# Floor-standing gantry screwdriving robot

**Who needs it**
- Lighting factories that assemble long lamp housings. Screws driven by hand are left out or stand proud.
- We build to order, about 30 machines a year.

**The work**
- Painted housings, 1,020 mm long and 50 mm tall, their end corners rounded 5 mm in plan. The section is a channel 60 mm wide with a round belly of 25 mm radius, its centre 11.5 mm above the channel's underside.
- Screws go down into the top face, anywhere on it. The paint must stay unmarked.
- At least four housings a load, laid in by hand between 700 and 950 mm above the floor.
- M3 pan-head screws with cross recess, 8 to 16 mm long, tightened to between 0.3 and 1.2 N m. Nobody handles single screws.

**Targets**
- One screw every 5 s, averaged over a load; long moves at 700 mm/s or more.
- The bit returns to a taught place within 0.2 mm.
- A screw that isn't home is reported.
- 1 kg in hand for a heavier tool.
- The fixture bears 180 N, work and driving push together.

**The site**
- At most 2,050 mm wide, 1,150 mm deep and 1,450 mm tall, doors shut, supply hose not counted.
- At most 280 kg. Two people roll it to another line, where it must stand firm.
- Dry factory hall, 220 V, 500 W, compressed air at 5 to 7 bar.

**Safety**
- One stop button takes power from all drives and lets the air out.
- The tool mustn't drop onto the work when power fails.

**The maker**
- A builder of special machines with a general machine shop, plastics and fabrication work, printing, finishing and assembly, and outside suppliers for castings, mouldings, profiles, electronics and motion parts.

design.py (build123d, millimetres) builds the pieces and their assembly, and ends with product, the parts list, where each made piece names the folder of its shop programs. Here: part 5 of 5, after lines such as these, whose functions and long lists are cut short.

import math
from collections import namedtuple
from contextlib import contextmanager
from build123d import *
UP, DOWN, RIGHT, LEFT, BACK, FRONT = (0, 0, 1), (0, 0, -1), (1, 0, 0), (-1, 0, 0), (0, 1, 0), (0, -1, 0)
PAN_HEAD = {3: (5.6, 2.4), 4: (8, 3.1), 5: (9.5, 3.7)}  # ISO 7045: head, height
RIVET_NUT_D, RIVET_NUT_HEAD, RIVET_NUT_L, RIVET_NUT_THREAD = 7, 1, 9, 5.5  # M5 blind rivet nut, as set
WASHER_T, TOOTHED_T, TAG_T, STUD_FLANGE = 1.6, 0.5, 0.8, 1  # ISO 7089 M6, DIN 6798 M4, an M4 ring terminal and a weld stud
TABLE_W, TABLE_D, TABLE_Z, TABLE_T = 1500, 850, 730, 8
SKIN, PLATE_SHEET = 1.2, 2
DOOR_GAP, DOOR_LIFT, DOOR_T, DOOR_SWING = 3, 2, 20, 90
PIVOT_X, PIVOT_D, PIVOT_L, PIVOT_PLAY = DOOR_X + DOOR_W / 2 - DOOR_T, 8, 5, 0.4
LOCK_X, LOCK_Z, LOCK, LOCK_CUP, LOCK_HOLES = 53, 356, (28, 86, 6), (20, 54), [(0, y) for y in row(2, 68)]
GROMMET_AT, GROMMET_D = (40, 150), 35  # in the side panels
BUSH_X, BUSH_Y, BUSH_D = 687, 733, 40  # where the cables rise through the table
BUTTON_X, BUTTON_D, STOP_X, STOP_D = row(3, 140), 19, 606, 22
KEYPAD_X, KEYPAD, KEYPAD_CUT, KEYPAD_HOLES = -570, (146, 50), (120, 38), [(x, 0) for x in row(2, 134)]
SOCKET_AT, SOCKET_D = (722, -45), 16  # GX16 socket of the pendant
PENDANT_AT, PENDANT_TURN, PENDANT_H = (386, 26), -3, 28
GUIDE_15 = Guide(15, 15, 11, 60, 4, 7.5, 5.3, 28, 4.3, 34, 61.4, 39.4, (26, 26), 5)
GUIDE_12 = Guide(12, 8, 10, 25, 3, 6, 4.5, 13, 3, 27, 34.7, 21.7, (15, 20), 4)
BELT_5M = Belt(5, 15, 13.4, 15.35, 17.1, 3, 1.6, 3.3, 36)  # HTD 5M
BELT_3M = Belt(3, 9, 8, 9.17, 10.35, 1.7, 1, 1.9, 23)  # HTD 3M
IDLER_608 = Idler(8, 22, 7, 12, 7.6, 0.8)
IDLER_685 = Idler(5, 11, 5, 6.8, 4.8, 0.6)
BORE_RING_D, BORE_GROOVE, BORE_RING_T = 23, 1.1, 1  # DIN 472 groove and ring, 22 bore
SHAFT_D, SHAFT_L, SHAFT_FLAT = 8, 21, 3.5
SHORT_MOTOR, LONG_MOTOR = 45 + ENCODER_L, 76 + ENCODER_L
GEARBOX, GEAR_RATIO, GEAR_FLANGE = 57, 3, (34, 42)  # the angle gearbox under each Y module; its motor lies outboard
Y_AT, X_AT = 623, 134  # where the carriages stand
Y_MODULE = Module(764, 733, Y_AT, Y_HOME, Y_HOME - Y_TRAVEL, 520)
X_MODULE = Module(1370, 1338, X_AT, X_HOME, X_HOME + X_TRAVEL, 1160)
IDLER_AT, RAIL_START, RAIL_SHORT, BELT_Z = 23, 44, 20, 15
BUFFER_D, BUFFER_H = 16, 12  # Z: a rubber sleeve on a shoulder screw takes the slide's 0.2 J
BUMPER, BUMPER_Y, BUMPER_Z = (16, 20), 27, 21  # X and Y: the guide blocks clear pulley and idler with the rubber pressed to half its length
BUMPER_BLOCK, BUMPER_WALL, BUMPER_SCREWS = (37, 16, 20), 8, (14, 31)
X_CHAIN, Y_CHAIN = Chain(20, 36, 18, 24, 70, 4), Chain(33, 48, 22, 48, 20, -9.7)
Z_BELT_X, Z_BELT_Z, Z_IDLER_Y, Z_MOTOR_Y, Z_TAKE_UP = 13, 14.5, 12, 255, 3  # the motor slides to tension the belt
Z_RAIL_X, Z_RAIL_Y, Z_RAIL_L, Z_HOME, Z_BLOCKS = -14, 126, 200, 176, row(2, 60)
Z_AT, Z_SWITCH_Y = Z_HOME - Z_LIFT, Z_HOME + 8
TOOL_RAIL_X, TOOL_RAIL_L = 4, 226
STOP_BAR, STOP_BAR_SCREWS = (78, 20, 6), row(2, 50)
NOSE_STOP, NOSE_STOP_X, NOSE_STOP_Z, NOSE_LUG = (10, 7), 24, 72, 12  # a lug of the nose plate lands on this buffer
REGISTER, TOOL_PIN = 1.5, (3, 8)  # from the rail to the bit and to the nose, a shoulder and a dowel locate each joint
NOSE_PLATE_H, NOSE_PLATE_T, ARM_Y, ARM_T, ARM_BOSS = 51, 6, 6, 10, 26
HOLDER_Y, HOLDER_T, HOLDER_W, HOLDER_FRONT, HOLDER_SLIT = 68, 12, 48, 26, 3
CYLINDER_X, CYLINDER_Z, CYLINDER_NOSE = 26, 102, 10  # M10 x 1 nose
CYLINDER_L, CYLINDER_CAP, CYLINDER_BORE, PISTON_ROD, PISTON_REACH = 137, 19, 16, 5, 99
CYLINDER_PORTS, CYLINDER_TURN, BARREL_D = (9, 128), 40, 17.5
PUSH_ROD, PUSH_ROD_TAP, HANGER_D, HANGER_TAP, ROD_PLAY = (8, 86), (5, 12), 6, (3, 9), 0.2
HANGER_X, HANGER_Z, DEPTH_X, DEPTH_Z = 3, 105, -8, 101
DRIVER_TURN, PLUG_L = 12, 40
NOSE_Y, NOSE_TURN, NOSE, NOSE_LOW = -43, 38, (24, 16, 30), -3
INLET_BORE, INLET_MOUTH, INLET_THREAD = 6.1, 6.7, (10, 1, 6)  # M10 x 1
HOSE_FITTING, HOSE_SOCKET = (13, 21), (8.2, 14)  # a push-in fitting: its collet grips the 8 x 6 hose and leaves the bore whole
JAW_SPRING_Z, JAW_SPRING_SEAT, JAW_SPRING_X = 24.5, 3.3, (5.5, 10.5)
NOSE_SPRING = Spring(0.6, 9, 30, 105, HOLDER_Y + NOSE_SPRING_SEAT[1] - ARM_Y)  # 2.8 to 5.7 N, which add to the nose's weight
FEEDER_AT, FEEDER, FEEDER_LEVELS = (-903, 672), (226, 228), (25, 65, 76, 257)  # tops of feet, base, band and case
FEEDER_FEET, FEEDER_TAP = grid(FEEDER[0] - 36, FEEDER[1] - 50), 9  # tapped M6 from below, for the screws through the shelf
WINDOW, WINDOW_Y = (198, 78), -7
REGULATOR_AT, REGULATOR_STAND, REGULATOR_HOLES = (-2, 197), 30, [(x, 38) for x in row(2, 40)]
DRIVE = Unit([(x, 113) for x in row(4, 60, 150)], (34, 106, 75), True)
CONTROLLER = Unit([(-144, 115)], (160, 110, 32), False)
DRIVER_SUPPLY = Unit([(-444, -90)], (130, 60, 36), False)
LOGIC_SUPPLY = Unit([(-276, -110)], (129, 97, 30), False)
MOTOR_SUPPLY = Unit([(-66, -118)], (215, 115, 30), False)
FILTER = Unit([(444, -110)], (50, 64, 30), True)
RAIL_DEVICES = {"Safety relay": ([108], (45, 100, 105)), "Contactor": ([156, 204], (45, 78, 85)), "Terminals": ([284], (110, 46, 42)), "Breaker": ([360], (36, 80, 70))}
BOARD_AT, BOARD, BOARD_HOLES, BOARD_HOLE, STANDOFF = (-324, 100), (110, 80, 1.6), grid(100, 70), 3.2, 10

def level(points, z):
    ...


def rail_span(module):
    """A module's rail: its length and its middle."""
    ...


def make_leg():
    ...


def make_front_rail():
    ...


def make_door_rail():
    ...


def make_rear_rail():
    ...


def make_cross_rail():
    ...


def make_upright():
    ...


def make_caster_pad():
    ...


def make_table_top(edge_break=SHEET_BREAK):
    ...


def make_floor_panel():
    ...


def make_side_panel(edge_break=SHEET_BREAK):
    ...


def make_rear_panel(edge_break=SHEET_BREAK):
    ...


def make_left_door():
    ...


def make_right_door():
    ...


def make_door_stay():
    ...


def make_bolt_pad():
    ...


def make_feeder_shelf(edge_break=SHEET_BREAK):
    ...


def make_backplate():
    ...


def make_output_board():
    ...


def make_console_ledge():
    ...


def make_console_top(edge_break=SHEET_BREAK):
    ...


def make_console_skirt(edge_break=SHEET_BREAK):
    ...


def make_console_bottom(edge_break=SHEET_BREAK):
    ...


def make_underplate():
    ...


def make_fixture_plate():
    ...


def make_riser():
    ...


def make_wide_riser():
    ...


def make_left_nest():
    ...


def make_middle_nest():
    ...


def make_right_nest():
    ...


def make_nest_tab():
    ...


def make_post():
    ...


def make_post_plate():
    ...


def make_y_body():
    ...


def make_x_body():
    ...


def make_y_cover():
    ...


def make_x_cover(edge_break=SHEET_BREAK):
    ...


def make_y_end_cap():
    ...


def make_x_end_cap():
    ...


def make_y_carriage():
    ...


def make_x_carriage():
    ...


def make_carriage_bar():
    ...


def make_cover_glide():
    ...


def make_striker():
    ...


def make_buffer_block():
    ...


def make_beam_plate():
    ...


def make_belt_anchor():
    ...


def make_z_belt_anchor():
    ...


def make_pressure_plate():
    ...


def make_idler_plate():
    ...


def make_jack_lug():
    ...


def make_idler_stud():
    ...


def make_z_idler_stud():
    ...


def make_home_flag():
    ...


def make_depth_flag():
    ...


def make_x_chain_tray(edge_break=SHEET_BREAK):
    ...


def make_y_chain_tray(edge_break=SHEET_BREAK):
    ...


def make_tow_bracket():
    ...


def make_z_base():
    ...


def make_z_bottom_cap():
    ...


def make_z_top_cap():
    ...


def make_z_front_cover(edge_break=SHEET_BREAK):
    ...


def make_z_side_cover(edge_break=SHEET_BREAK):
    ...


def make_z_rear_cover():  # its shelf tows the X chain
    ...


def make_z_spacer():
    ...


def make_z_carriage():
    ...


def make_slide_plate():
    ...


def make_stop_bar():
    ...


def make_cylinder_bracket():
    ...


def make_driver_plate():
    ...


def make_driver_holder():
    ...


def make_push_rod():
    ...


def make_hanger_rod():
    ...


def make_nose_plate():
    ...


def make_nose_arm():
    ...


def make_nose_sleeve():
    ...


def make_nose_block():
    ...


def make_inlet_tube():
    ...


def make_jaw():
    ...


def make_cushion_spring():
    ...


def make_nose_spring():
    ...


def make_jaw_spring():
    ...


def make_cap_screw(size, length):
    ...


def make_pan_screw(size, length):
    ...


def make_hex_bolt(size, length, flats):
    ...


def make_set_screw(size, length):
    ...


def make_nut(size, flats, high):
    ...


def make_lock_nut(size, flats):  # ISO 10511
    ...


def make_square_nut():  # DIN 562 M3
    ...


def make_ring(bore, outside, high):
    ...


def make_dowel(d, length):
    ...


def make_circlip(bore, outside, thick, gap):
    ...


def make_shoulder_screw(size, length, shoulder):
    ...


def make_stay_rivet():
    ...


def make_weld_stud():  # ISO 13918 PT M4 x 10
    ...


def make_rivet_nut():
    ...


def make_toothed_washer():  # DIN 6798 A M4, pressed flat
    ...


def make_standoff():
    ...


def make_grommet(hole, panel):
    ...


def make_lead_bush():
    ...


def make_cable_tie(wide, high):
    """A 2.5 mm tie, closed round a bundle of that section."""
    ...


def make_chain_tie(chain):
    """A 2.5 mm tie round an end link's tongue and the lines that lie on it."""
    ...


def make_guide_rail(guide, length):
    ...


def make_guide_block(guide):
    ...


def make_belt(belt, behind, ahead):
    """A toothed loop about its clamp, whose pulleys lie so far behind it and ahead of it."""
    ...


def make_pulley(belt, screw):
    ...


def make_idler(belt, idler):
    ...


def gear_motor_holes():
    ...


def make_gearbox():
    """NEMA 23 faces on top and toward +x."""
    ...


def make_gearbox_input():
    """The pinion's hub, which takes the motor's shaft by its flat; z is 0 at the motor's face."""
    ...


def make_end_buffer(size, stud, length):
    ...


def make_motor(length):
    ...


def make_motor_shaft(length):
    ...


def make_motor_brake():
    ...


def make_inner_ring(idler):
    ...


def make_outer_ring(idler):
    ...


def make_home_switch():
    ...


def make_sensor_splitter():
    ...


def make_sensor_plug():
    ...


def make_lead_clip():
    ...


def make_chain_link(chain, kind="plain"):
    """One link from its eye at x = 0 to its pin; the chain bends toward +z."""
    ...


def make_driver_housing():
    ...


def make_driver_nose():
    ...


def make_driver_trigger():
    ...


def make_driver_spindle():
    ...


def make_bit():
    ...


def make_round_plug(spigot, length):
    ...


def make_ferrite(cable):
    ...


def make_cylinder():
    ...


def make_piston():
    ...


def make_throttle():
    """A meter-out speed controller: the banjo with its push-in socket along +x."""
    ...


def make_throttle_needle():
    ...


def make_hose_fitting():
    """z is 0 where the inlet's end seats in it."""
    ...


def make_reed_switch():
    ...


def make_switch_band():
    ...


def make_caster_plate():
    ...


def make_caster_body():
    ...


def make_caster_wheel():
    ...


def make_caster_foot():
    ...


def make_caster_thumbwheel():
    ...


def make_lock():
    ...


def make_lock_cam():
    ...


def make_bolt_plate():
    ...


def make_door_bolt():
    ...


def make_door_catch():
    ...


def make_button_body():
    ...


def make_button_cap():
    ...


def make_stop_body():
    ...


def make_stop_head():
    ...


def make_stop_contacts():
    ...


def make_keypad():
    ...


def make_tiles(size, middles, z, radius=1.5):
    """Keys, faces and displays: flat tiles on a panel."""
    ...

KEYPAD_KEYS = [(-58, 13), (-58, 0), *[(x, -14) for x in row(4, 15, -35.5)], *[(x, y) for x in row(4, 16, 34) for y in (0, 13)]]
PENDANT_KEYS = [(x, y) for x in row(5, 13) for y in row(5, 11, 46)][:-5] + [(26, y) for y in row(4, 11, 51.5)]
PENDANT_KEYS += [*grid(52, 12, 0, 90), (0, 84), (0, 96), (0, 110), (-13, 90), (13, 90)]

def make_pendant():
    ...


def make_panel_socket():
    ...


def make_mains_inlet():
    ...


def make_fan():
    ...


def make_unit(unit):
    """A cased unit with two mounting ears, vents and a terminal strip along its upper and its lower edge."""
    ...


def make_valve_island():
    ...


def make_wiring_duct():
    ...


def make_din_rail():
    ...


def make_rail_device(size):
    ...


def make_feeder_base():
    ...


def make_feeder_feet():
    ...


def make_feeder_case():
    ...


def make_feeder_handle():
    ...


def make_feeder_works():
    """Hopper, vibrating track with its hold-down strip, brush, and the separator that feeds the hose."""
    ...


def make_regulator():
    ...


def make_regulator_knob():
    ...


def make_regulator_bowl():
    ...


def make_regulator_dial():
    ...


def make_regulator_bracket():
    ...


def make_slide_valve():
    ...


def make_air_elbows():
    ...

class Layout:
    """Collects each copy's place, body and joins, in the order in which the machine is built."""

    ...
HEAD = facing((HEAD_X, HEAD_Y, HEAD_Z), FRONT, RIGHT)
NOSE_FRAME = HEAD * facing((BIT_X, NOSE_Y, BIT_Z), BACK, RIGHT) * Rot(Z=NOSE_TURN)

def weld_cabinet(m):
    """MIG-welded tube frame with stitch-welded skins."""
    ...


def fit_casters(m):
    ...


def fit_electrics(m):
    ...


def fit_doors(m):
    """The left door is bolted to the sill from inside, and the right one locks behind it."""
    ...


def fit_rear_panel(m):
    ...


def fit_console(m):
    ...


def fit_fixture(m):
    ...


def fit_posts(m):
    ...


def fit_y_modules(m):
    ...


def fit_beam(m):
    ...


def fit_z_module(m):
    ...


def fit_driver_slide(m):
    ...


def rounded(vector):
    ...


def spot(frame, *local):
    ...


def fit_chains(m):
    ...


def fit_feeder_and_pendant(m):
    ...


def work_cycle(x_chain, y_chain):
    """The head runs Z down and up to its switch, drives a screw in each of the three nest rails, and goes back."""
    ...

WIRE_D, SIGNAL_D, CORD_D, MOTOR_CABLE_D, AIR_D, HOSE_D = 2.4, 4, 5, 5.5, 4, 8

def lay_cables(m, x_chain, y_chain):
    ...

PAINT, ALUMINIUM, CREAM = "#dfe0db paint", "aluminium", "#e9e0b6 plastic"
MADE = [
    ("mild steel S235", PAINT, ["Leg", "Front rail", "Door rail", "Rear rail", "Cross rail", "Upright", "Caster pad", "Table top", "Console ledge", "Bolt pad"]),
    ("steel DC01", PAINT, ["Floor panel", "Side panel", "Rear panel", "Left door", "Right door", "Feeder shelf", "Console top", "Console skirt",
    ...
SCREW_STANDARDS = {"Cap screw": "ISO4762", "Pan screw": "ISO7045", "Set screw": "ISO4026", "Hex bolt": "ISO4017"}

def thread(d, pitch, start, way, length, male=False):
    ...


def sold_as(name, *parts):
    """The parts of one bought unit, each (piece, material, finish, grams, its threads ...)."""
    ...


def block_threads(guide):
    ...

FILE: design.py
def bought_pieces():
    black, grey, rubber, ground = "black plastic", "grey plastic", "black rubber", "ground steel"
    standard = {"Nut M3": "ISO4032 M3", "Nut M4": "ISO4032 M4", "Thin nut M5": "ISO4035 M5", "Cylinder nut": "ISO4035 M10x1", "Washer M6": "ISO7089 M6",
                "Lock nut M3": "ISO10511 M3", "Lock nut M4": "ISO10511 M4",
                "Dowel 6x28": "ISO2338 6x28", "Dowel 5x20": "ISO2338 5x20", "Dowel 3x8": "ISO2338 3x8", "Dowel 2x16": "ISO2338 2x16",
                "Bearing 608 inner": "BEARING 608", "Bearing 608 outer": "BEARING 608", "Bearing 685 inner": "BEARING 685", "Bearing 685 outer": "BEARING 685"}
    units = [
        sold_as("large washer ISO 7093 M3, 3.2 x 9 x 0.8", ("Large washer M3", "steel", "zinc steel", 0.35)),
        sold_as("large washer DIN 9021 M5, 5.3 x 15 x 1.2", ("Large washer M5", "steel", "zinc steel", 1.45)),
        sold_as("nylon washer 8.4 x 16 x 1", ("Door washer", "PA6", "white plastic", 0.2)),
        sold_as("square nut DIN 562 M3", ("Square nut M3", "steel", "zinc steel", 0.33, thread(3, 0.5, (0, 0, 0), UP, 1.8))),
        sold_as("shoulder rivet 8 x 2.4, shank 5", ("Stay rivet", "steel", "zinc steel", 2.8)),
        sold_as("weld stud M4 x 10, ISO 13918 PT, steel 4.8, copper plated", ("Weld stud", "mild steel S235", "copper", 0.9, thread(4, 0.7, (0, 0, 2), UP, 8, True))),
        sold_as("barrel bolt 65 x 27, straight, bolt 7, with a sprung ball detent of 5 N, zinc steel", ("Bolt plate", "steel", "zinc steel", 17.3), ("Door bolt", "steel", "zinc steel", 21.6)),
        sold_as("shoulder screw 8 x 5, M5", ("Pivot screw", "steel", "zinc steel", 8.8, thread(5, 0.8, (0, 0, 0), DOWN, 10, True))),
        sold_as("blind rivet nut M5, flat head, sheet 0.5-3, steel",
                ("Rivet nut", "steel", "zinc steel", 2, thread(5, 0.8, (0, 0, RIVET_NUT_THREAD - RIVET_NUT_L), DOWN, RIVET_NUT_THREAD))),
        sold_as("toothed lock washer DIN 6798 A M4", ("Toothed washer", "spring steel", "zinc steel", 0.13)),
        sold_as("hexagon standoff M3 x 10, male-female", ("Standoff", "brass", "brass", 2.1, thread(3, 0.5, (0, 0, 0), DOWN, 6, True), thread(3, 0.5, (0, 0, STANDOFF), DOWN, 7))),
        sold_as("shaft circlip DIN 471 8 x 0.8", ("Shaft circlip 8", "spring steel", "blackened steel", 0.25)),
        sold_as("shaft circlip DIN 471 5 x 0.6", ("Shaft circlip 5", "spring steel", "blackened steel", 0.08)),
        sold_as("bore circlip DIN 472 22 x 1", ("Bore circlip 22", "spring steel", "blackened steel", 1.1)),
        sold_as("rubber grommet for a 35 mm hole", ("Grommet", "rubber", rubber, 3.1)),
        sold_as("rubber grommet for a 40 mm hole, 8 mm plate", ("Table grommet", "rubber", rubber, 6.4)),
        sold_as("slit rubber cable bush for a 7 mm hole and a 2.5 mm lead", ("Lead bush", "rubber", rubber, 0.4)),
        sold_as("hollow rubber buffer 16 x 8 x 12, 90 Shore A", ("Buffer", "rubber", rubber, 2.2)),
        sold_as("shoulder screw 8 x 12, M6, class 12.9", ("Buffer screw", "steel", "blackened steel", 12, thread(6, 1, (0, 0, 0), DOWN, 7, True))),
        sold_as("rubber buffer 16 x 20, 70 Shore A, with stud M5 x 8", ("End buffer", "rubber", rubber, 8, thread(5, 0.8, (0, 0, 0), DOWN, BUMPER_WALL, True))),
        sold_as("urethane-capped stop screw 10 x 7, M4 x 6", ("Nose buffer", "steel", "blackened steel", 3.5, thread(4, 0.7, (0, 0, 0), DOWN, STOP_BAR[2], True))),
        sold_as("self-adhesive clip for a 2.5 mm lead", ("Lead clip", "PA6", "white plastic", 0.2)),
        sold_as("nylon cable tie, 2.5 wide, closed round a 29 mm tongue", ("X chain tie", "PA6", black, 0.3)),
        sold_as("nylon cable tie, 2.5 wide, closed round a 41 mm tongue", ("Y chain tie", "PA6", black, 0.4)),
        sold_as("push-in fitting for 8 mm hose, female M10 x 1, full bore", ("Hose fitting", "brass", "nickel", 11, thread(*INLET_THREAD[:2], (0, 0, 0), DOWN, INLET_THREAD[2]))),
        sold_as("nylon cable tie, 2.5 wide, closed round a flat bundle", ("Cable tie", "PA6", "white plastic", 0.3)),
        sold_as("nylon cable tie, 2.5 wide, closed round an oval bundle", ("Hose tie", "PA6", "white plastic", 0.3)),
        sold_as("profile rail and carriage 15, standard, cut to length, 11.4 kN", ("Y rail", "bearing steel", ground, 960),
                ("X rail", "bearing steel", ground, 1845), ("Guide block 15", "bearing steel", ground, 180, *block_threads(GUIDE_15))),
        sold_as("profile rail and carriage miniature 12, standard, cut to length, 2.84 kN", ("Z rail", "bearing steel", ground, 130),
                ("Driver rail", "bearing steel", ground, 147), ("Guide block 12", "bearing steel", ground, 34, *block_threads(GUIDE_12))),
        sold_as("timing belt HTD 5M, 15 wide, steel cords, 1520 long", ("Y belt", "rubber", rubber, 91)),
        sold_as("timing belt HTD 5M, 15 wide, steel cords, 2730 long", ("X belt", "rubber", rubber, 165)),
        sold_as("timing belt HTD 3M, 9 wide, steel cords, 546 long", ("Z belt", "rubber", rubber, 12)),
        sold_as("timing pulley HTD 5M, 20 teeth, 15 mm belt, bore 8, hubless", ("Pulley", "aluminium 6061", ALUMINIUM, 31, thread(4, 0.7, (0, SHAFT_D / 2, 0), BACK, 9))),
        sold_as("timing pulley HTD 3M, 20 teeth, 9 mm belt, bore 8, hubless", ("Z pulley", "aluminium 6061", ALUMINIUM, 7, thread(3, 0.5, (0, SHAFT_D / 2, 0), BACK, 3.8))),
        sold_as("toothed idler pulley HTD 5M, 20 teeth, 15 mm belt, bored 22", ("Idler", "aluminium 6061", ALUMINIUM, 15)),
        sold_as("toothed idler pulley HTD 3M, 20 teeth, 9 mm belt, bored 11", ("Z idler", "aluminium 6061", ALUMINIUM, 5.5)),
        sold_as("spiral bevel gearbox 3:1, right angle, NEMA 23 faces, 6 N m, backlash 4 arcmin",
                ("Y gearbox", "aluminium and steel", "black paint", 560, *[thread(4, 0.7, mouth, LEFT, GEAR_FLANGE[1] - GEAR_FLANGE[0]) for mouth in gear_motor_holes()]),
                ("Y gearbox input", "steel", ground, 42), ("Y gearbox output", "steel", ground, 28)),
        sold_as("closed-loop stepper motor NEMA 23 x 45, high torque, 1.2 N m, 2.8 A, 1000-line encoder",
                ("Y motor", "laminated steel", "black paint", 560), ("Y motor shaft", "steel", ground, 28)),
        sold_as("closed-loop stepper motor NEMA 23 x 76, 1.9 N m, 2.8 A, 1000-line encoder",
                ("X motor", "laminated steel", "black paint", 1020), ("X motor shaft", "steel", ground, 36)),
        sold_as("closed-loop stepper motor NEMA 23 x 45, high torque, 1.2 N m, 2.8 A, 1000-line encoder, spring-applied brake 24 V 9 W, 1.2 N m, one socket",
                ("Z motor", "laminated steel", "black paint", 560), ("Z motor shaft", "steel", ground, 28), ("Z brake", "steel", "zinc steel", 300)),
        sold_as("slotted optical switch 24 V, NPN, 5 mm gap", ("Home switch", "PBT", black, 2)),
        sold_as("slotted optical switch 24 V, NPN, 5 mm gap, repeats to 0.03", ("Depth switch", "PBT", black, 2)),
        sold_as("keyed M5 plug, moulded on a switch's lead", ("Sensor plug", "PBT", black, 1)),
        sold_as("sensor splitter, three keyed M5 sockets", ("Sensor splitter", "PBT", black, 10)),
        sold_as("drag chain 15 x 29, snap-open, pitch 20, radius 48", *[(f"X chain {kind}", "PA6", black, 4) for kind in ("link", "divided link", "fixed end", "moving end")]),
        sold_as("drag chain 19 x 41, snap-open, pitch 33, radius 40", *[(f"Y chain {kind}", "PA6", black, 9) for kind in ("link", "divided link", "fixed end", "moving end")]),
        sold_as("electric screwdriver, brushless motor 30 V 55 W, planetary gears, clutch 0.2 to 1.6 N m, 1000 rpm, with bit PH1", ("Driver housing", "ABS", "#6fa3dc plastic", 290),
                ("Driver nose", "PA6", black, 90), ("Driver trigger", "ABS", black, 4), ("Driver spindle", "steel", "blackened steel", 28), ("Bit", "tool steel", "steel", 8)),
        sold_as("ferrite sleeve 16 x 26 for 5 mm cable", ("Ferrite", "ferrite", black, 16)),
        sold_as("round cable plug, five pins, keyed", ("Round plug", "PA6", black, 10)),
        sold_as("round air cylinder 16 x 60, long rod, magnetic piston, 100 N at 5 bar",
                ("Cylinder", "stainless steel and aluminium", "stainless steel", 70, thread(CYLINDER_NOSE, 1, (0, 0, 0), DOWN, 12, True),
                 *[thread(5, 0.8, (0, -CYLINDER_CAP / 2, z), BACK, 5) for z in CYLINDER_PORTS]),
                ("Piston", "stainless steel", "chrome", 45, thread(5, 0.8, (0, 0, -PISTON_REACH), UP, 16, True))),
        sold_as("reed switch 24 V for round cylinders", ("Reed switch", "PBT", black, 2)),
        sold_as("band clip 5 x 0.3 for a switch on a 16 mm cylinder", ("Switch band", "stainless steel", "stainless steel", 0.8)),
        sold_as("speed controller M5, 4 mm tube", ("Throttle", "PBT", black, 1.6), ("Throttle needle", "brass", "nickel", 8, thread(5, 0.8, (0, 0, 0), DOWN, 4, True))),
        sold_as("levelling caster, size 60, 250 kg", ("Caster plate", "steel", "zinc steel", 160), ("Caster body", "aluminium", "#dedcc8 paint", 340),
                ("Caster wheel", "PA6", black, 60), ("Caster foot", "rubber", rubber, 90), ("Caster thumbwheel", "PA6", "#d8742c plastic", 12)),
        sold_as("flush cabinet lock 28 x 86 with swing lever and cam",
                ("Lock", "zinc", "dark grey paint", 110, *[thread(4, 0.7, mouth, DOWN, 4.5) for mouth in level(LOCK_HOLES, 0)]), ("Lock cam", "steel", "zinc steel", 36)),
        sold_as("magnetic catch for two doors, 70 x 14, 6 kg", ("Door catch", "PA6", "white plastic", 24)),
        sold_as("panel push button 19 mm, momentary, lit 24 V", ("Button body", "stainless steel", "stainless steel", 22, thread(BUTTON_D, 1, (0, 0, 0), DOWN, 16, True)),
                ("Green button", "PC", "#35d69a plastic", 0.6), ("Red button", "PC", "#f0483c plastic", 0.6), ("Button nut", "brass", "nickel", 3.5, thread(BUTTON_D, 1, (0, 0, 0), UP, 3))),
        sold_as("emergency stop switch, low 40 mm mushroom, 22 mm hole, two NC contacts 24 V", ("Stop body", "PA6", black, 18, thread(STOP_D, 1.5, (0, 0, 0), DOWN, 20, True)),
                ("Stop head", "PA6", "#c81e3c plastic", 12), ("Stop nut", "PA6", grey, 2.5, thread(STOP_D, 1.5, (0, 0, 0), UP, 6)), ("Stop contacts", "PA6", grey, 28)),
        sold_as("program keypad with display, 24 V, RS232", ("Keypad", "ABS", "#4a3820 plastic", 120, *[thread(3, 0.5, stud, DOWN, 8, True) for stud in level(KEYPAD_HOLES, 0)]),
                ("Keypad face", "PET", black, 2.5), ("Keypad display", "glass", "#6cf5c4 plastic", 1), ("Keypad keys", "PET", "#3f7fd0 plastic", 1), ("Keypad run keys", "PET", "#3f8f68 plastic", 0.15)),
        sold_as("teach pendant, 320 x 240 display, 24 V", ("Pendant", "ABS", black, 480), ("Pendant screen", "glass", "#aab0f5 plastic", 15),
                ("Pendant keys", "silicone", "#6fa8dc plastic", 4), ("Pendant stop key", "silicone", "#c83c50 plastic", 0.1)),
        sold_as("GX16 panel socket, five pins", ("Pendant socket", "zinc", "nickel", 11, thread(SOCKET_D, 1, (0, 0, 0), UP, 11.5, True)),
                ("Socket nut", "brass", "nickel", 1.4, thread(SOCKET_D, 1, (0, 0, 0), UP, 2))),
        sold_as("mains inlet IEC 60320 C14, 250 V, with two-pole switch and 6 A fuse", ("Mains inlet", "PA6", black, 28)),
        sold_as("axial fan 80 x 80 x 25, 24 V 2.4 W, 64 m3/h", ("Fan", "PBT", black, 74)),
        sold_as("closed-loop stepper drive 48 V 5 A", ("Stepper drive", "aluminium", "black paint", 280)),
        sold_as("four-axis motion controller 24 V 8 W", ("Motion controller", "steel", "dark grey paint", 480)),
        sold_as("switching power supply with mounting ears, 220 V to 48 V 7.3 A", ("Motor supply", "aluminium", ALUMINIUM, 760)),
        sold_as("switching power supply with mounting ears, 220 V to 24 V 4.5 A", ("Logic supply", "aluminium", ALUMINIUM, 340)),
        sold_as("screwdriver power supply 30 V 60 W with start input and torque signal", ("Driver supply", "ABS", black, 280)),
        sold_as("mains filter 250 V 6 A", ("Mains filter", "steel", "nickel", 140)),
        sold_as("manifold with 8 mm inlet, solenoid dump valve 3/2, three solenoid valves 5/2, 24 V 3 W, and pressure switch",
                ("Valve island", "aluminium", ALUMINIUM, 730)),
        sold_as("DIN rail 35 x 7.5, 328 long", ("DIN rail", "steel", "zinc steel", 145)),
        sold_as("finger wiring duct 60 x 60, 1020 long", ("Wiring duct", "PVC", grey, 320)),
        sold_as("circuit breaker, two poles, C6", ("Breaker", "PA6", "white plastic", 210)),
        sold_as("rail terminal block, double deck, 40 ways, 2.5 mm2", ("Terminals", "PA6", grey, 240)),
        sold_as("contactor 12 A, three poles and mirror contact, coil 24 V DC", ("Contactor", "PA6", grey, 340)),
        sold_as("safety relay, two channels, three outputs, feedback loop, 24 V", ("Safety relay", "PA6", "yellow plastic", 280)),
        sold_as("earth ring terminal M4", ("Earth tag", "copper", "tin", 0.35)),
        sold_as("blow-type screw feeder for M3, 24 V 20 W, on rubber feet tapped M6",
                ("Feeder feet", "rubber", rubber, 90, *[thread(6, 1, foot, UP, FEEDER_TAP) for foot in level(FEEDER_FEET, 0)]), ("Feeder base", "steel", PAINT, 4200), ("Feeder band", "rubber", rubber, 600),
                ("Feeder case", "steel", PAINT, 2400, *[thread(4, 0.7, (REGULATOR_AT[0] + x, -FEEDER[1] / 2, REGULATOR_AT[1] + z), BACK, 5) for x, z in REGULATOR_HOLES]),
                ("Feeder works", "stainless steel", "stainless steel", 2600), ("Feeder window", "acrylic", "#7d5c3c plastic", 36), ("Feeder handle", "steel", "chrome", 80)),
        sold_as("air filter regulator G1/4 with gauge, slide valve, elbows and bracket", ("Regulator", "aluminium", "#dcd8c8 paint", 170), ("Regulator knob", "POM", "#2358b0 plastic", 16),
                ("Regulator bowl", "PC", "clear", 25), ("Regulator dial", "aluminium", "white paint", 3), ("Regulator bracket", "steel", "black paint", 38),
                ("Slide valve", "aluminium", "#0f8fb4 paint", 45), ("Air elbows", "PBT", "white plastic", 16)),
    ]
    pieces = {piece: {"bought": name} for piece, name in standard.items()}
    for unit in units:
        pieces.update(unit)
    for piece in ("X belt", "Y belt", "Z belt", "Grommet", "Table grommet", "Switch band"):
        pieces[piece]["flexible"] = True
    for piece in ("Rivet nut", "Stay rivet"):
        pieces[piece]["set"] = True
    return pieces


def all_pieces(used):
    pieces = {name: {"folder": name.lower().replace(" ", "_"), "material": material, "finish": finish} for material, finish, names in MADE for name in names}
    for name in used:
        kind, _, size = name.rpartition(" ")
        if kind in SCREW_STANDARDS:
            pieces[name] = {"bought": f"{SCREW_STANDARDS[kind]} {size}", "finish": "stainless steel" if kind == "Pan screw" else "blackened steel"}
    return {**pieces, **bought_pieces()}


if __name__ == "__main__":
    m = Layout()
    for stage in (weld_cabinet, fit_casters, fit_electrics, fit_doors, fit_console, fit_rear_panel, fit_fixture, fit_posts,
                  fit_y_modules, fit_beam, fit_z_module, fit_driver_slide):
        stage(m)
    chains = fit_chains(m)
    fit_feeder_and_pendant(m)
    lay_cables(m, *chains)

    assembly = Compound(children=[
        *m.of("Door rail", make_door_rail()),  # Door rail
        *m.of("Leg", make_leg()),  # Leg
        *m.of("Front rail", make_front_rail()),  # Front rail
        *m.of("Cross rail", make_cross_rail()),  # Cross rail
        *m.of("Rear rail", make_rear_rail()),  # Rear rail
        *m.of("Caster pad", make_caster_pad()),  # Caster pad
        *m.of("Floor panel", make_floor_panel()),  # Floor panel
        *m.of("Upright", make_upright()),  # Upright
        *m.of("Side panel", make_side_panel()),  # Side panel
        *m.of("Table top", make_table_top()),  # Table top
        *m.of("Console ledge", make_console_ledge()),  # Console ledge
        *m.of("Feeder shelf", make_feeder_shelf()),  # Feeder shelf
        *m.of("Weld stud", make_weld_stud()),  # Weld stud
        *m.of("Earth tag", make_ring(4.3, 9, TAG_T)),  # Earth tag
        *m.of("Toothed washer", make_toothed_washer()),  # Toothed washer
        *m.of("Nut M4", make_nut(4, 7, 3.2)),  # Nut M4
        *m.of("Rivet nut", make_rivet_nut()),  # Rivet nut
        *m.of("Caster body", make_caster_body()),  # Caster body
        *m.of("Caster wheel", make_caster_wheel()),  # Caster wheel
        *m.of("Caster foot", make_caster_foot()),  # Caster foot
        *m.of("Caster thumbwheel", make_caster_thumbwheel()),  # Caster thumbwheel
        *m.of("Caster plate", make_caster_plate()),  # Caster plate
        *m.of("Hex bolt M6x12", make_hex_bolt(6, 12, 10)),  # Hex bolt M6x12
        *m.of("Grommet", make_grommet(GROMMET_D, SKIN)),  # Grommet
        *m.of("Table grommet", make_grommet(BUSH_D, TABLE_T)),  # Table grommet
        *m.of("Backplate", make_backplate()),  # Backplate
        *m.of("Stepper drive", make_unit(DRIVE)),  # Stepper drive
        *m.of("Pan screw M4x6", make_pan_screw(4, 6)),  # Pan screw M4x6
        *m.of("Motion controller", make_unit(CONTROLLER)),  # Motion controller
        *m.of("Motor supply", make_unit(MOTOR_SUPPLY)),  # Motor supply
        *m.of("Logic supply", make_unit(LOGIC_SUPPLY)),  # Logic supply
        *m.of("Driver supply", make_unit(DRIVER_SUPPLY)),  # Driver supply
        *m.of("Mains filter", make_unit(FILTER)),  # Mains filter
        *m.of("Valve island", make_valve_island()),  # Valve island
        *m.of("DIN rail", make_din_rail()),  # DIN rail
        *m.of("Wiring duct", make_wiring_duct()),  # Wiring duct
        *m.of("Safety relay", make_rail_device(RAIL_DEVICES["Safety relay"][1])),  # Safety relay
        *m.of("Contactor", make_rail_device(RAIL_DEVICES["Contactor"][1])),  # Contactor
        *m.of("Terminals", make_rail_device(RAIL_DEVICES["Terminals"][1])),  # Terminals
        *m.of("Breaker", make_rail_device(RAIL_DEVICES["Breaker"][1])),  # Breaker
        *m.of("Standoff", make_standoff()),  # Standoff
        *m.of("Output board", make_output_board()),  # Output board
        *m.of("Pan screw M3x6", make_pan_screw(3, 6)),  # Pan screw M3x6
        *m.of("Cap screw M5x16", make_cap_screw(5, 16)),  # Cap screw M5x16
        *m.of("Door catch", make_door_catch()),  # Door catch
        *m.of("Pan screw M5x12", make_pan_screw(5, 12)),  # Pan screw M5x12
        *m.of("Door washer", make_ring(8.4, 16, DOOR_LIFT - RIVET_NUT_HEAD)),  # Door washer
        *m.of("Right door", make_right_door()),  # Right door
        *m.of("Door stay", make_door_stay()),  # Door stay
        *m.of("Stay rivet", make_stay_rivet()),  # Stay rivet
        *m.of("Lock", make_lock()),  # Lock
        *m.of("Pan screw M4x5", make_pan_screw(4, 5)),  # Pan screw M4x5
        *m.of("Lock cam", make_lock_cam()),  # Lock cam
        *m.of("Pivot screw", make_shoulder_screw(5, 10, PIVOT_L)),  # Pivot screw
        *m.of("Left door", make_left_door()),  # Left door
        *m.of("Bolt pad", make_bolt_pad()),  # Bolt pad
        *m.of("Bolt plate", make_bolt_plate()),  # Bolt plate
        *m.of("Door bolt", make_door_bolt()),  # Door bolt
        *m.of("Pan screw M3x4", make_pan_screw(3, 4)),  # Pan screw M3x4
        *m.of("Console skirt", make_console_skirt()),  # Console skirt
        *m.of("Console top", make_console_top()),  # Console top
        *m.of("Console bottom", make_console_bottom()),  # Console bottom
        *m.of("Pendant socket", make_panel_socket()),  # Pendant socket
        *m.of("Socket nut", make_nut(SOCKET_D, 18, 2)),  # Socket nut
        *m.of("Button body", make_button_body()),  # Button body
        *m.of("Green button", make_button_cap()),  # Green button
        *m.of("Red button", make_button_cap()),  # Red button
        *m.of("Button nut", make_nut(BUTTON_D, 22, 3)),  # Button nut
        *m.of("Stop body", make_stop_body()),  # Stop body
        *m.of("Stop head", make_stop_head()),  # Stop head
        *m.of("Stop nut", make_nut(STOP_D, 27, 6)),  # Stop nut
        *m.of("Stop contacts", make_stop_contacts()),  # Stop contacts
        *m.of("Keypad", make_keypad()),  # Keypad
        *m.of("Keypad face", make_tiles((134, 42), [(0, 0)], (3, 3.3))),  # Keypad face
        *m.of("Keypad display", make_tiles((40, 24), [(-25, 5)], (3.3, 3.8))),  # Keypad display
        *m.of("Keypad keys", make_tiles((12, 9), KEYPAD_KEYS, (3.3, 3.8))),  # Keypad keys
        *m.of("Keypad run keys", make_tiles((13, 9), [(18, -14), (50, -14)], (3.3, 3.8))),  # Keypad run keys
        *m.of("Nut M3", make_nut(3, 5.5, 2.4)),  # Nut M3
        *m.of("Rear panel", make_rear_panel()),  # Rear panel
        *m.of("Fan", make_fan()),  # Fan
        *m.of("Pan screw M4x30", make_pan_screw(4, 30)),  # Pan screw M4x30
        *m.of("Mains inlet", make_mains_inlet()),  # Mains inlet
        *m.of("Pan screw M3x8", make_pan_screw(3, 8)),  # Pan screw M3x8
        *m.of("Dowel 6x28", make_dowel(6, 28)),  # Dowel 6x28
        *m.of("Underplate", make_underplate()),  # Underplate
        *m.of("Fixture plate", make_fixture_plate()),  # Fixture plate
        *m.of("Riser", make_riser()),  # Riser
        *m.of("Left nest", make_left_nest()),  # Left nest
        *m.of("Middle nest", make_middle_nest()),  # Middle nest
        *m.of("Wide riser", make_wide_riser()),  # Wide riser
        *m.of("Right nest", make_right_nest()),  # Right nest
        *m.of("Cap screw M5x40", make_cap_screw(5, 40)),  # Cap screw M5x40
        *m.of("Nest tab", make_nest_tab()),  # Nest tab
        *m.of("Pan screw M3x10", make_pan_screw(3, 10)),  # Pan screw M3x10
        *m.of("Pan screw M5x30", make_pan_screw(5, 30)),  # Pan screw M5x30
        *m.of("Washer M6", make_ring(6.4, 12, WASHER_T)),  # Washer M6
        *m.of("Cap screw M6x25", make_cap_screw(6, 25)),  # Cap screw M6x25
        *m.of("Post", make_post()),  # Post
        *m.of("Post plate", make_post_plate()),  # Post plate
        *m.of("Cap screw M6x16", make_cap_screw(6, 16)),  # Cap screw M6x16
        *m.of("Cap screw M6x10", make_cap_screw(6, 10)),  # Cap screw M6x10
        *m.of("Y body", make_y_body()),  # Y body
        *m.of("Y rail", make_guide_rail(GUIDE_15, rail_span(Y_MODULE)[0])),  # Y rail
        *m.of("Guide block 15", make_guide_block(GUIDE_15)),  # Guide block 15
        *m.of("Cap screw M4x20", make_cap_screw(4, 20)),  # Cap screw M4x20
        *m.of("Idler plate", make_idler_plate()),  # Idler plate
        *m.of("Idler stud", make_idler_stud()),  # Idler stud
        *m.of("Cap screw M4x12", make_cap_screw(4, 12)),  # Cap screw M4x12
        *m.of("Jack lug", make_jack_lug()),  # Jack lug
        *m.of("Cap screw M4x25", make_cap_screw(4, 25)),  # Cap screw M4x25
        *m.of("Idler", make_idler(BELT_5M, IDLER_608)),  # Idler
        *m.of("Bearing 608 inner", make_inner_ring(IDLER_608)),  # Bearing 608 inner
        *m.of("Bearing 608 outer", make_outer_ring(IDLER_608)),  # Bearing 608 outer
        *m.of("Bore circlip 22", make_circlip(18.4, BORE_RING_D, BORE_RING_T, 5.1)),  # Bore circlip 22
        *m.of("Shaft circlip 8", make_circlip(IDLER_608.groove, 10.6, IDLER_608.ring, 1.8)),  # Shaft circlip 8
        *m.of("Y gearbox", make_gearbox()),  # Y gearbox
        *m.of("Y gearbox input", make_gearbox_input()),  # Y gearbox input
        *m.of("Y gearbox output", make_motor_shaft(GEARBOX)),  # Y gearbox output
        *m.of("Y motor", make_motor(SHORT_MOTOR)),  # Y motor
        *m.of("Y motor shaft", make_motor_shaft(SHORT_MOTOR)),  # Y motor shaft
        *m.of("Pulley", make_pulley(BELT_5M, 4)),  # Pulley
        *m.of("Set screw M4x8", make_set_screw(4, 8)),  # Set screw M4x8
        *m.of("Y belt", make_belt(BELT_5M, Y_AT - IDLER_AT, Y_MODULE.drive - Y_AT)),  # Y belt
        *m.of("Buffer", make_ring(PIVOT_D, BUFFER_D, BUFFER_H)),  # Buffer
        *m.of("Buffer screw", make_shoulder_screw(6, 7, BUFFER_H)),  # Buffer screw
        *m.of("Home switch", make_home_switch()),  # Home switch
        *m.of("Lead bush", make_lead_bush()),  # Lead bush
        *m.of("Lead clip", make_lead_clip()),  # Lead clip
        *m.of("Sensor plug", make_sensor_plug()),  # Sensor plug
        *m.of("Buffer block", make_buffer_block()),  # Buffer block
        *m.of("End buffer", make_end_buffer(BUMPER, 5, BUMPER_WALL)),  # End buffer
        *m.of("Striker", make_striker()),  # Striker
        *m.of("Cover glide", make_cover_glide()),  # Cover glide
        *m.of("Y carriage", make_y_carriage()),  # Y carriage
        *m.of("Belt anchor", make_belt_anchor()),  # Belt anchor
        *m.of("Cap screw M4x16", make_cap_screw(4, 16)),  # Cap screw M4x16
        *m.of("Pressure plate", make_pressure_plate()),  # Pressure plate
        *m.of("Home flag", make_home_flag()),  # Home flag
        *m.of("Y end cap", make_y_end_cap()),  # Y end cap
        *m.of("Pan screw M5x20", make_pan_screw(5, 20)),  # Pan screw M5x20
        *m.of("Y cover", make_y_cover()),  # Y cover
        *m.of("Pan screw M4x16", make_pan_screw(4, 16)),  # Pan screw M4x16
        *m.of("Cap screw M6x12", make_cap_screw(6, 12)),  # Cap screw M6x12
        *m.of("Square nut M3", make_square_nut()),  # Square nut M3
        *m.of("Dowel 5x20", make_dowel(5, 20)),  # Dowel 5x20
        *m.of("Beam plate", make_beam_plate()),  # Beam plate
        *m.of("X body", make_x_body()),  # X body
        *m.of("X rail", make_guide_rail(GUIDE_15, rail_span(X_MODULE)[0])),  # X rail
        *m.of("X motor", make_motor(LONG_MOTOR)),  # X motor
        *m.of("X motor shaft", make_motor_shaft(LONG_MOTOR)),  # X motor shaft
        *m.of("X belt", make_belt(BELT_5M, X_AT - IDLER_AT, X_MODULE.drive - X_AT)),  # X belt
        *m.of("X carriage", make_x_carriage()),  # X carriage
        *m.of("X end cap", make_x_end_cap()),  # X end cap
        *m.of("Cap screw M5x20", make_cap_screw(5, 20)),  # Cap screw M5x20
        *m.of("X cover", make_x_cover()),  # X cover
        *m.of("Carriage bar", make_carriage_bar()),  # Carriage bar
        *m.of("Z base", make_z_base()),  # Z base
        *m.of("Z rail", make_guide_rail(GUIDE_12, Z_RAIL_L)),  # Z rail
        *m.of("Guide block 12", make_guide_block(GUIDE_12)),  # Guide block 12
        *m.of("Cap screw M3x10", make_cap_screw(3, 10)),  # Cap screw M3x10
        *m.of("Sensor splitter", make_sensor_splitter()),  # Sensor splitter
        *m.of("Z idler stud", make_z_idler_stud()),  # Z idler stud
        *m.of("Z idler", make_idler(BELT_3M, IDLER_685)),  # Z idler
        *m.of("Bearing 685 inner", make_inner_ring(IDLER_685)),  # Bearing 685 inner
        *m.of("Bearing 685 outer", make_outer_ring(IDLER_685)),  # Bearing 685 outer
        *m.of("Shaft circlip 5", make_circlip(IDLER_685.groove, 6.8, IDLER_685.ring, 1.2)),  # Shaft circlip 5
        *m.of("Z motor", make_motor(SHORT_MOTOR)),  # Z motor
        *m.of("Z brake", make_motor_brake()),  # Z brake
        *m.of("Z motor shaft", make_motor_shaft(SHORT_MOTOR)),  # Z motor shaft
        *m.of("Z pulley", make_pulley(BELT_3M, 3)),  # Z pulley
        *m.of("Set screw M3x4", make_set_screw(3, 4)),  # Set screw M3x4
        *m.of("Lock nut M4", make_lock_nut(4, 7)),  # Lock nut M4
        *m.of("Z belt", make_belt(BELT_3M, Z_AT - Z_IDLER_Y, Z_MOTOR_Y - Z_AT)),  # Z belt
        *m.of("Cap screw M5x10", make_cap_screw(5, 10)),  # Cap screw M5x10
        *m.of("Cap screw M5x12", make_cap_screw(5, 12)),  # Cap screw M5x12
        *m.of("Z spacer", make_z_spacer()),  # Z spacer
        *m.of("Z carriage", make_z_carriage()),  # Z carriage
        *m.of("Z belt anchor", make_z_belt_anchor()),  # Z belt anchor
        *m.of("Cap screw M3x30", make_cap_screw(3, 30)),  # Cap screw M3x30
        *m.of("Z top cap", make_z_top_cap()),  # Z top cap
        *m.of("Z bottom cap", make_z_bottom_cap()),  # Z bottom cap
        *m.of("Z front cover", make_z_front_cover()),  # Z front cover
        *m.of("Z side cover", make_z_side_cover()),  # Z side cover
        *m.of("Z rear cover", make_z_rear_cover()),  # Z rear cover
        *m.of("Slide plate", make_slide_plate()),  # Slide plate
        *m.of("Stop bar", make_stop_bar()),  # Stop bar
        *m.of("Nose buffer", make_end_buffer(NOSE_STOP, 4, STOP_BAR[2])),  # Nose buffer
        *m.of("Depth switch", make_home_switch()),  # Depth switch
        *m.of("Depth flag", make_depth_flag()),  # Depth flag
        *m.of("Driver rail", make_guide_rail(GUIDE_12, TOOL_RAIL_L)),  # Driver rail
        *m.of("Nose arm", make_nose_arm()),  # Nose arm
        *m.of("Nose plate", make_nose_plate()),  # Nose plate
        *m.of("Hanger rod", make_hanger_rod()),  # Hanger rod
        *m.of("Dowel 3x8", make_dowel(*TOOL_PIN)),  # Dowel 3x8
        *m.of("Cap screw M4x30", make_cap_screw(4, 30)),  # Cap screw M4x30
        *m.of("Nose block", make_nose_block()),  # Nose block
        *m.of("Inlet tube", make_inlet_tube()),  # Inlet tube
        *m.of("Hose fitting", make_hose_fitting()),  # Hose fitting
        *m.of("Nose sleeve", make_nose_sleeve()),  # Nose sleeve
        *m.of("Jaw spring", make_jaw_spring()),  # Jaw spring
        *m.of("Jaw", make_jaw()),  # Jaw
        *m.of("Dowel 2x16", make_dowel(2, 16)),  # Dowel 2x16
        *m.of("Set screw M4x5", make_set_screw(4, 5)),  # Set screw M4x5
        *m.of("Cap screw M3x6", make_cap_screw(3, 6)),  # Cap screw M3x6
        *m.of("Nose spring", make_nose_spring()),  # Nose spring
        *m.of("Driver plate", make_driver_plate()),  # Driver plate
        *m.of("Driver holder", make_driver_holder()),  # Driver holder
        *m.of("Cap screw M3x16", make_cap_screw(3, 16)),  # Cap screw M3x16
        *m.of("Large washer M3", make_ring(3.2, 9, 0.8)),  # Large washer M3
        *m.of("Cap screw M3x8", make_cap_screw(3, 8)),  # Cap screw M3x8
        *m.of("Cylinder bracket", make_cylinder_bracket()),  # Cylinder bracket
        *m.of("Cylinder", make_cylinder()),  # Cylinder
        *m.of("Piston", make_piston()),  # Piston
        *m.of("Reed switch", make_reed_switch()),  # Reed switch
        *m.of("Switch band", make_switch_band()),  # Switch band
        *m.of("Cylinder nut", make_nut(CYLINDER_NOSE, 16, 5)),  # Cylinder nut
        *m.of("Throttle", make_throttle()),  # Throttle
        *m.of("Throttle needle", make_throttle_needle()),  # Throttle needle
        *m.of("Thin nut M5", make_nut(5, 8, 2.5)),  # Thin nut M5
        *m.of("Large washer M5", make_ring(5.3, 15, 1.2)),  # Large washer M5
        *m.of("Push rod", make_push_rod()),  # Push rod
        *m.of("Cushion spring", make_cushion_spring()),  # Cushion spring
        *m.of("Driver housing", make_driver_housing()),  # Driver housing

        *m.of("Driver nose", make_driver_nose()),  # Driver nose
        *m.of("Driver trigger", make_driver_trigger()),  # Driver trigger
        *m.of("Driver spindle", make_driver_spindle()),  # Driver spindle
        *m.of("Bit", make_bit()),  # Bit
        *m.of("Round plug", make_round_plug(11, PLUG_L)),  # Round plug
        *m.of("Y chain tray", make_y_chain_tray()),  # Y chain tray
        *m.of("Tow bracket", make_tow_bracket()),  # Tow bracket
        *m.of("Pan screw M4x10", make_pan_screw(4, 10)),  # Pan screw M4x10
        *m.of("X chain tray", make_x_chain_tray()),  # X chain tray
        *m.of("Y chain fixed end", make_chain_link(Y_CHAIN, "fixed")),  # Y chain fixed end
        *m.of("Y chain link", make_chain_link(Y_CHAIN)),  # Y chain link
        *m.of("Y chain divided link", make_chain_link(Y_CHAIN, "divided")),  # Y chain divided link
        *m.of("Y chain moving end", make_chain_link(Y_CHAIN, "moving")),  # Y chain moving end
        *m.of("Lock nut M3", make_lock_nut(3, 5.5)),  # Lock nut M3
        *m.of("X chain fixed end", make_chain_link(X_CHAIN, "fixed")),  # X chain fixed end
        *m.of("X chain link", make_chain_link(X_CHAIN)),  # X chain link
        *m.of("X chain divided link", make_chain_link(X_CHAIN, "divided")),  # X chain divided link
        *m.of("X chain moving end", make_chain_link(X_CHAIN, "moving")),  # X chain moving end
        *m.of("Y chain tie", make_chain_tie(Y_CHAIN)),  # Y chain tie
        *m.of("X chain tie", make_chain_tie(X_CHAIN)),  # X chain tie
        *m.of("Feeder feet", make_feeder_feet()),  # Feeder feet
        *m.of("Feeder base", make_feeder_base()),  # Feeder base
        *m.of("Feeder band", make_tiles((FEEDER[0] - 4, FEEDER[1] - 4), [(0, 0)], FEEDER_LEVELS[1:3])),  # Feeder band
        *m.of("Feeder case", make_feeder_case()),  # Feeder case
        *m.of("Feeder works", make_feeder_works()),  # Feeder works
        *m.of("Feeder window", make_tiles(WINDOW, [(0, WINDOW_Y)], (FEEDER_LEVELS[3], FEEDER_LEVELS[3] + 2))),  # Feeder window
        *m.of("Feeder handle", make_feeder_handle()),  # Feeder handle
        *m.of("Regulator", make_regulator()),  # Regulator
        *m.of("Regulator knob", make_regulator_knob()),  # Regulator knob
        *m.of("Regulator bowl", make_regulator_bowl()),  # Regulator bowl
        *m.of("Regulator dial", make_regulator_dial()),  # Regulator dial
        *m.of("Regulator bracket", make_regulator_bracket()),  # Regulator bracket
        *m.of("Slide valve", make_slide_valve()),  # Slide valve
        *m.of("Air elbows", make_air_elbows()),  # Air elbows
        *m.of("Pendant", make_pendant()),  # Pendant
        *m.of("Pendant screen", make_tiles((100, 58), [(0, 178)], (PENDANT_H - 1.5, PENDANT_H - 0.5))),  # Pendant screen
        *m.of("Pendant keys", make_tiles((11, 8), PENDANT_KEYS, (PENDANT_H - 1.5, PENDANT_H - 0.5))),  # Pendant keys
        *m.of("Pendant stop key", make_tiles((11, 8), [(26, 24)], (PENDANT_H - 1.5, PENDANT_H - 0.5))),  # Pendant stop key
        *m.of("Ferrite", make_ferrite(5)),  # Ferrite
        *m.of("Cable tie", make_cable_tie(29, MOTOR_CABLE_D)),  # Cable tie
        *m.of("Hose tie", make_cable_tie(18, 12)),  # Hose tie
    ])

    jaws = (("right", 1, 1), ("left", 2, -1))
    product = {
        "name": "Gantry screwdriving robot",
        "yearly": 30,
        "pieces": all_pieces(m.places),
        "bodies": m.bodies,
        "joins": m.joins,
        "joints": m.joints,
        "stops": m.stops,
        "loops": m.loops,
        "couples": m.couples,
        "followers": [{"joint": "driver", "between": ["Driver holder-1", "Large washer M5-2"], "toward": 1},
                      {"joint": "nose", "between": ["Large washer M3-1", "Driver holder-1"], "toward": 1},
                      *[{"joint": f"{side} jaw", "between": [f"Jaw-{k}", "Bit-1"], "toward": -1} for side, k, _ in jaws]],
        "springs": [{"copy": "Cushion spring-1", "from": ["driver", spot(HEAD, CYLINDER_X, HOLDER_Y + HOLDER_T, CYLINDER_Z)],
                     "to": ["piston", spot(HEAD, CYLINDER_X, HOLDER_Y + PUSH_ROD[1], CYLINDER_Z)]},
                    {"copy": "Nose spring-1", "from": ["nose", spot(HEAD, HANGER_X, ARM_Y, HANGER_Z)], "to": ["driver", spot(HEAD, HANGER_X, ARM_Y + NOSE_SPRING.fitted, HANGER_Z)]},
                    *[{"copy": f"Jaw spring-{k}", "from": ["nose", spot(NOSE_FRAME, s * JAW_SPRING_X[0], 0, JAW_SPRING_Z)],
                       "to": [f"{side} jaw", spot(NOSE_FRAME, s * JAW_SPRING_X[1], 0, JAW_SPRING_Z)]} for side, k, s in jaws]],
        # Steppers: peak is the pull-out torque at low speed, 0.8 of the holding torque; rated is what is left at full speed on 48 V.
        # Y: two motors, each 0.4 N m at 1080 rpm, through 3:1 at 90%. X: 0.95 N m at 480 rpm. Z: 0.6 N m at 400 rpm.
        # The cushion presses the bit with 45 N on a seated screw, and with 1.3 N more for each mm that the screw still stands out.
        "drives": [{"joint": "Y", "by": ["Y motor-2", "Y motor shaft-2"], "rated": 135, "peak": 325, "speed": 600},  # the sum of both sides' motors
                   {"joint": "X", "by": ["X motor-1", "X motor shaft-1"], "rated": 60, "peak": 95, "speed": 800},
                   {"joint": "Z", "by": ["Z motor-1", "Z motor shaft-1"], "rated": 63, "peak": 100, "speed": 400, "brake": True},
                   {"joint": "bit stroke", "by": ["Cylinder-1", "Piston-1"], "rated": 70, "peak": 100, "speed": 300},
                   {"joint": "spindle", "by": ["Driver nose-1", "Driver spindle-1"], "rated": 0.5, "peak": 1.6, "speed": 6000}],
        "tools": [{"on": "Bit-1", "at": rounded(m.places["Bit"][0].position), "payload_kg": 1}],
        # 220 V AC, 500 W: inlet with switch and 6 A fuse > breaker C6 > filter > terminals > logic supply,
        # and > two poles of contactor 1 > two poles of contactor 2 > motor supply and driver supply.
        # Earth: inlet > rear panel's stud, and > backplate > terminals > supplies and the frame's stud; frame > each door.
        # 48 V, 7.3 A (motor supply) > terminals > four stepper drives of 5 A, on 1 mm2 wires; the supply's soft start charges them.
        # 24 V, 4.5 A (logic supply) > controller, safety relay, fan, and > third poles of both contactors > output board, dump valve and feeder.
        # 30 V, 2 A (driver supply) > screwdriver, by a five-core cord through both chains; its torque signal goes to the controller.
        # Left Y, right Y, X and Z motor (2.8 A) and encoder: a drive each, by one hybrid cable; X through the Y chain, Z through both.
        # Z brake (0.38 A, in the Z motor's cable and plug), three valves (0.13 A) and the driver's start: the output board's five transistors.
        # Switches plug into a splitter on their module, with one cable to the controller: both ends of left Y, right Y and X;
        # Z home, the reed switch (bit drawn back) and the depth switch. A screw is good if torque comes after depth.
        # Keypad, start and repeat buttons, pendant, pressure switch and feeder: a cable each to the controller, with their 24 V; the feeder's comes from behind both contactors.
        # Stop button: two NC channels > safety relay > the coil of each contactor, and the drives' enable. Motors, screwdriver, feeder and
        # valves lose their power, the air is dumped and the brake falls in. The reset button closes the relay again only
        # through the mirror contacts of both contactors.
        # Air, 5 to 7 bar, in 8 mm tube: slide valve > regulator > dump valve > one valve each for bit stroke, separator and blow air.
        "cables": m.cables,
        "order": m.order,
        "show": work_cycle(*chains),
        "carries": [{"on": ["Left nest-1", "Middle nest-1", "Right nest-1"], "newtons": 180}],
        "spec": {"grams": 230000, "volts": 220, "watts": 500,
                 "flows": [{"of": "air", "in": spot(m.places["Hose fitting"][0], 0, 0, HOSE_SOCKET[1] - 1),
                            "out": spot(NOSE_FRAME, 0, 0, NOSE_LOW + 1), "bore": PAN_HEAD[3][0]}]},  # blows an M3 screw into the jaws
    }
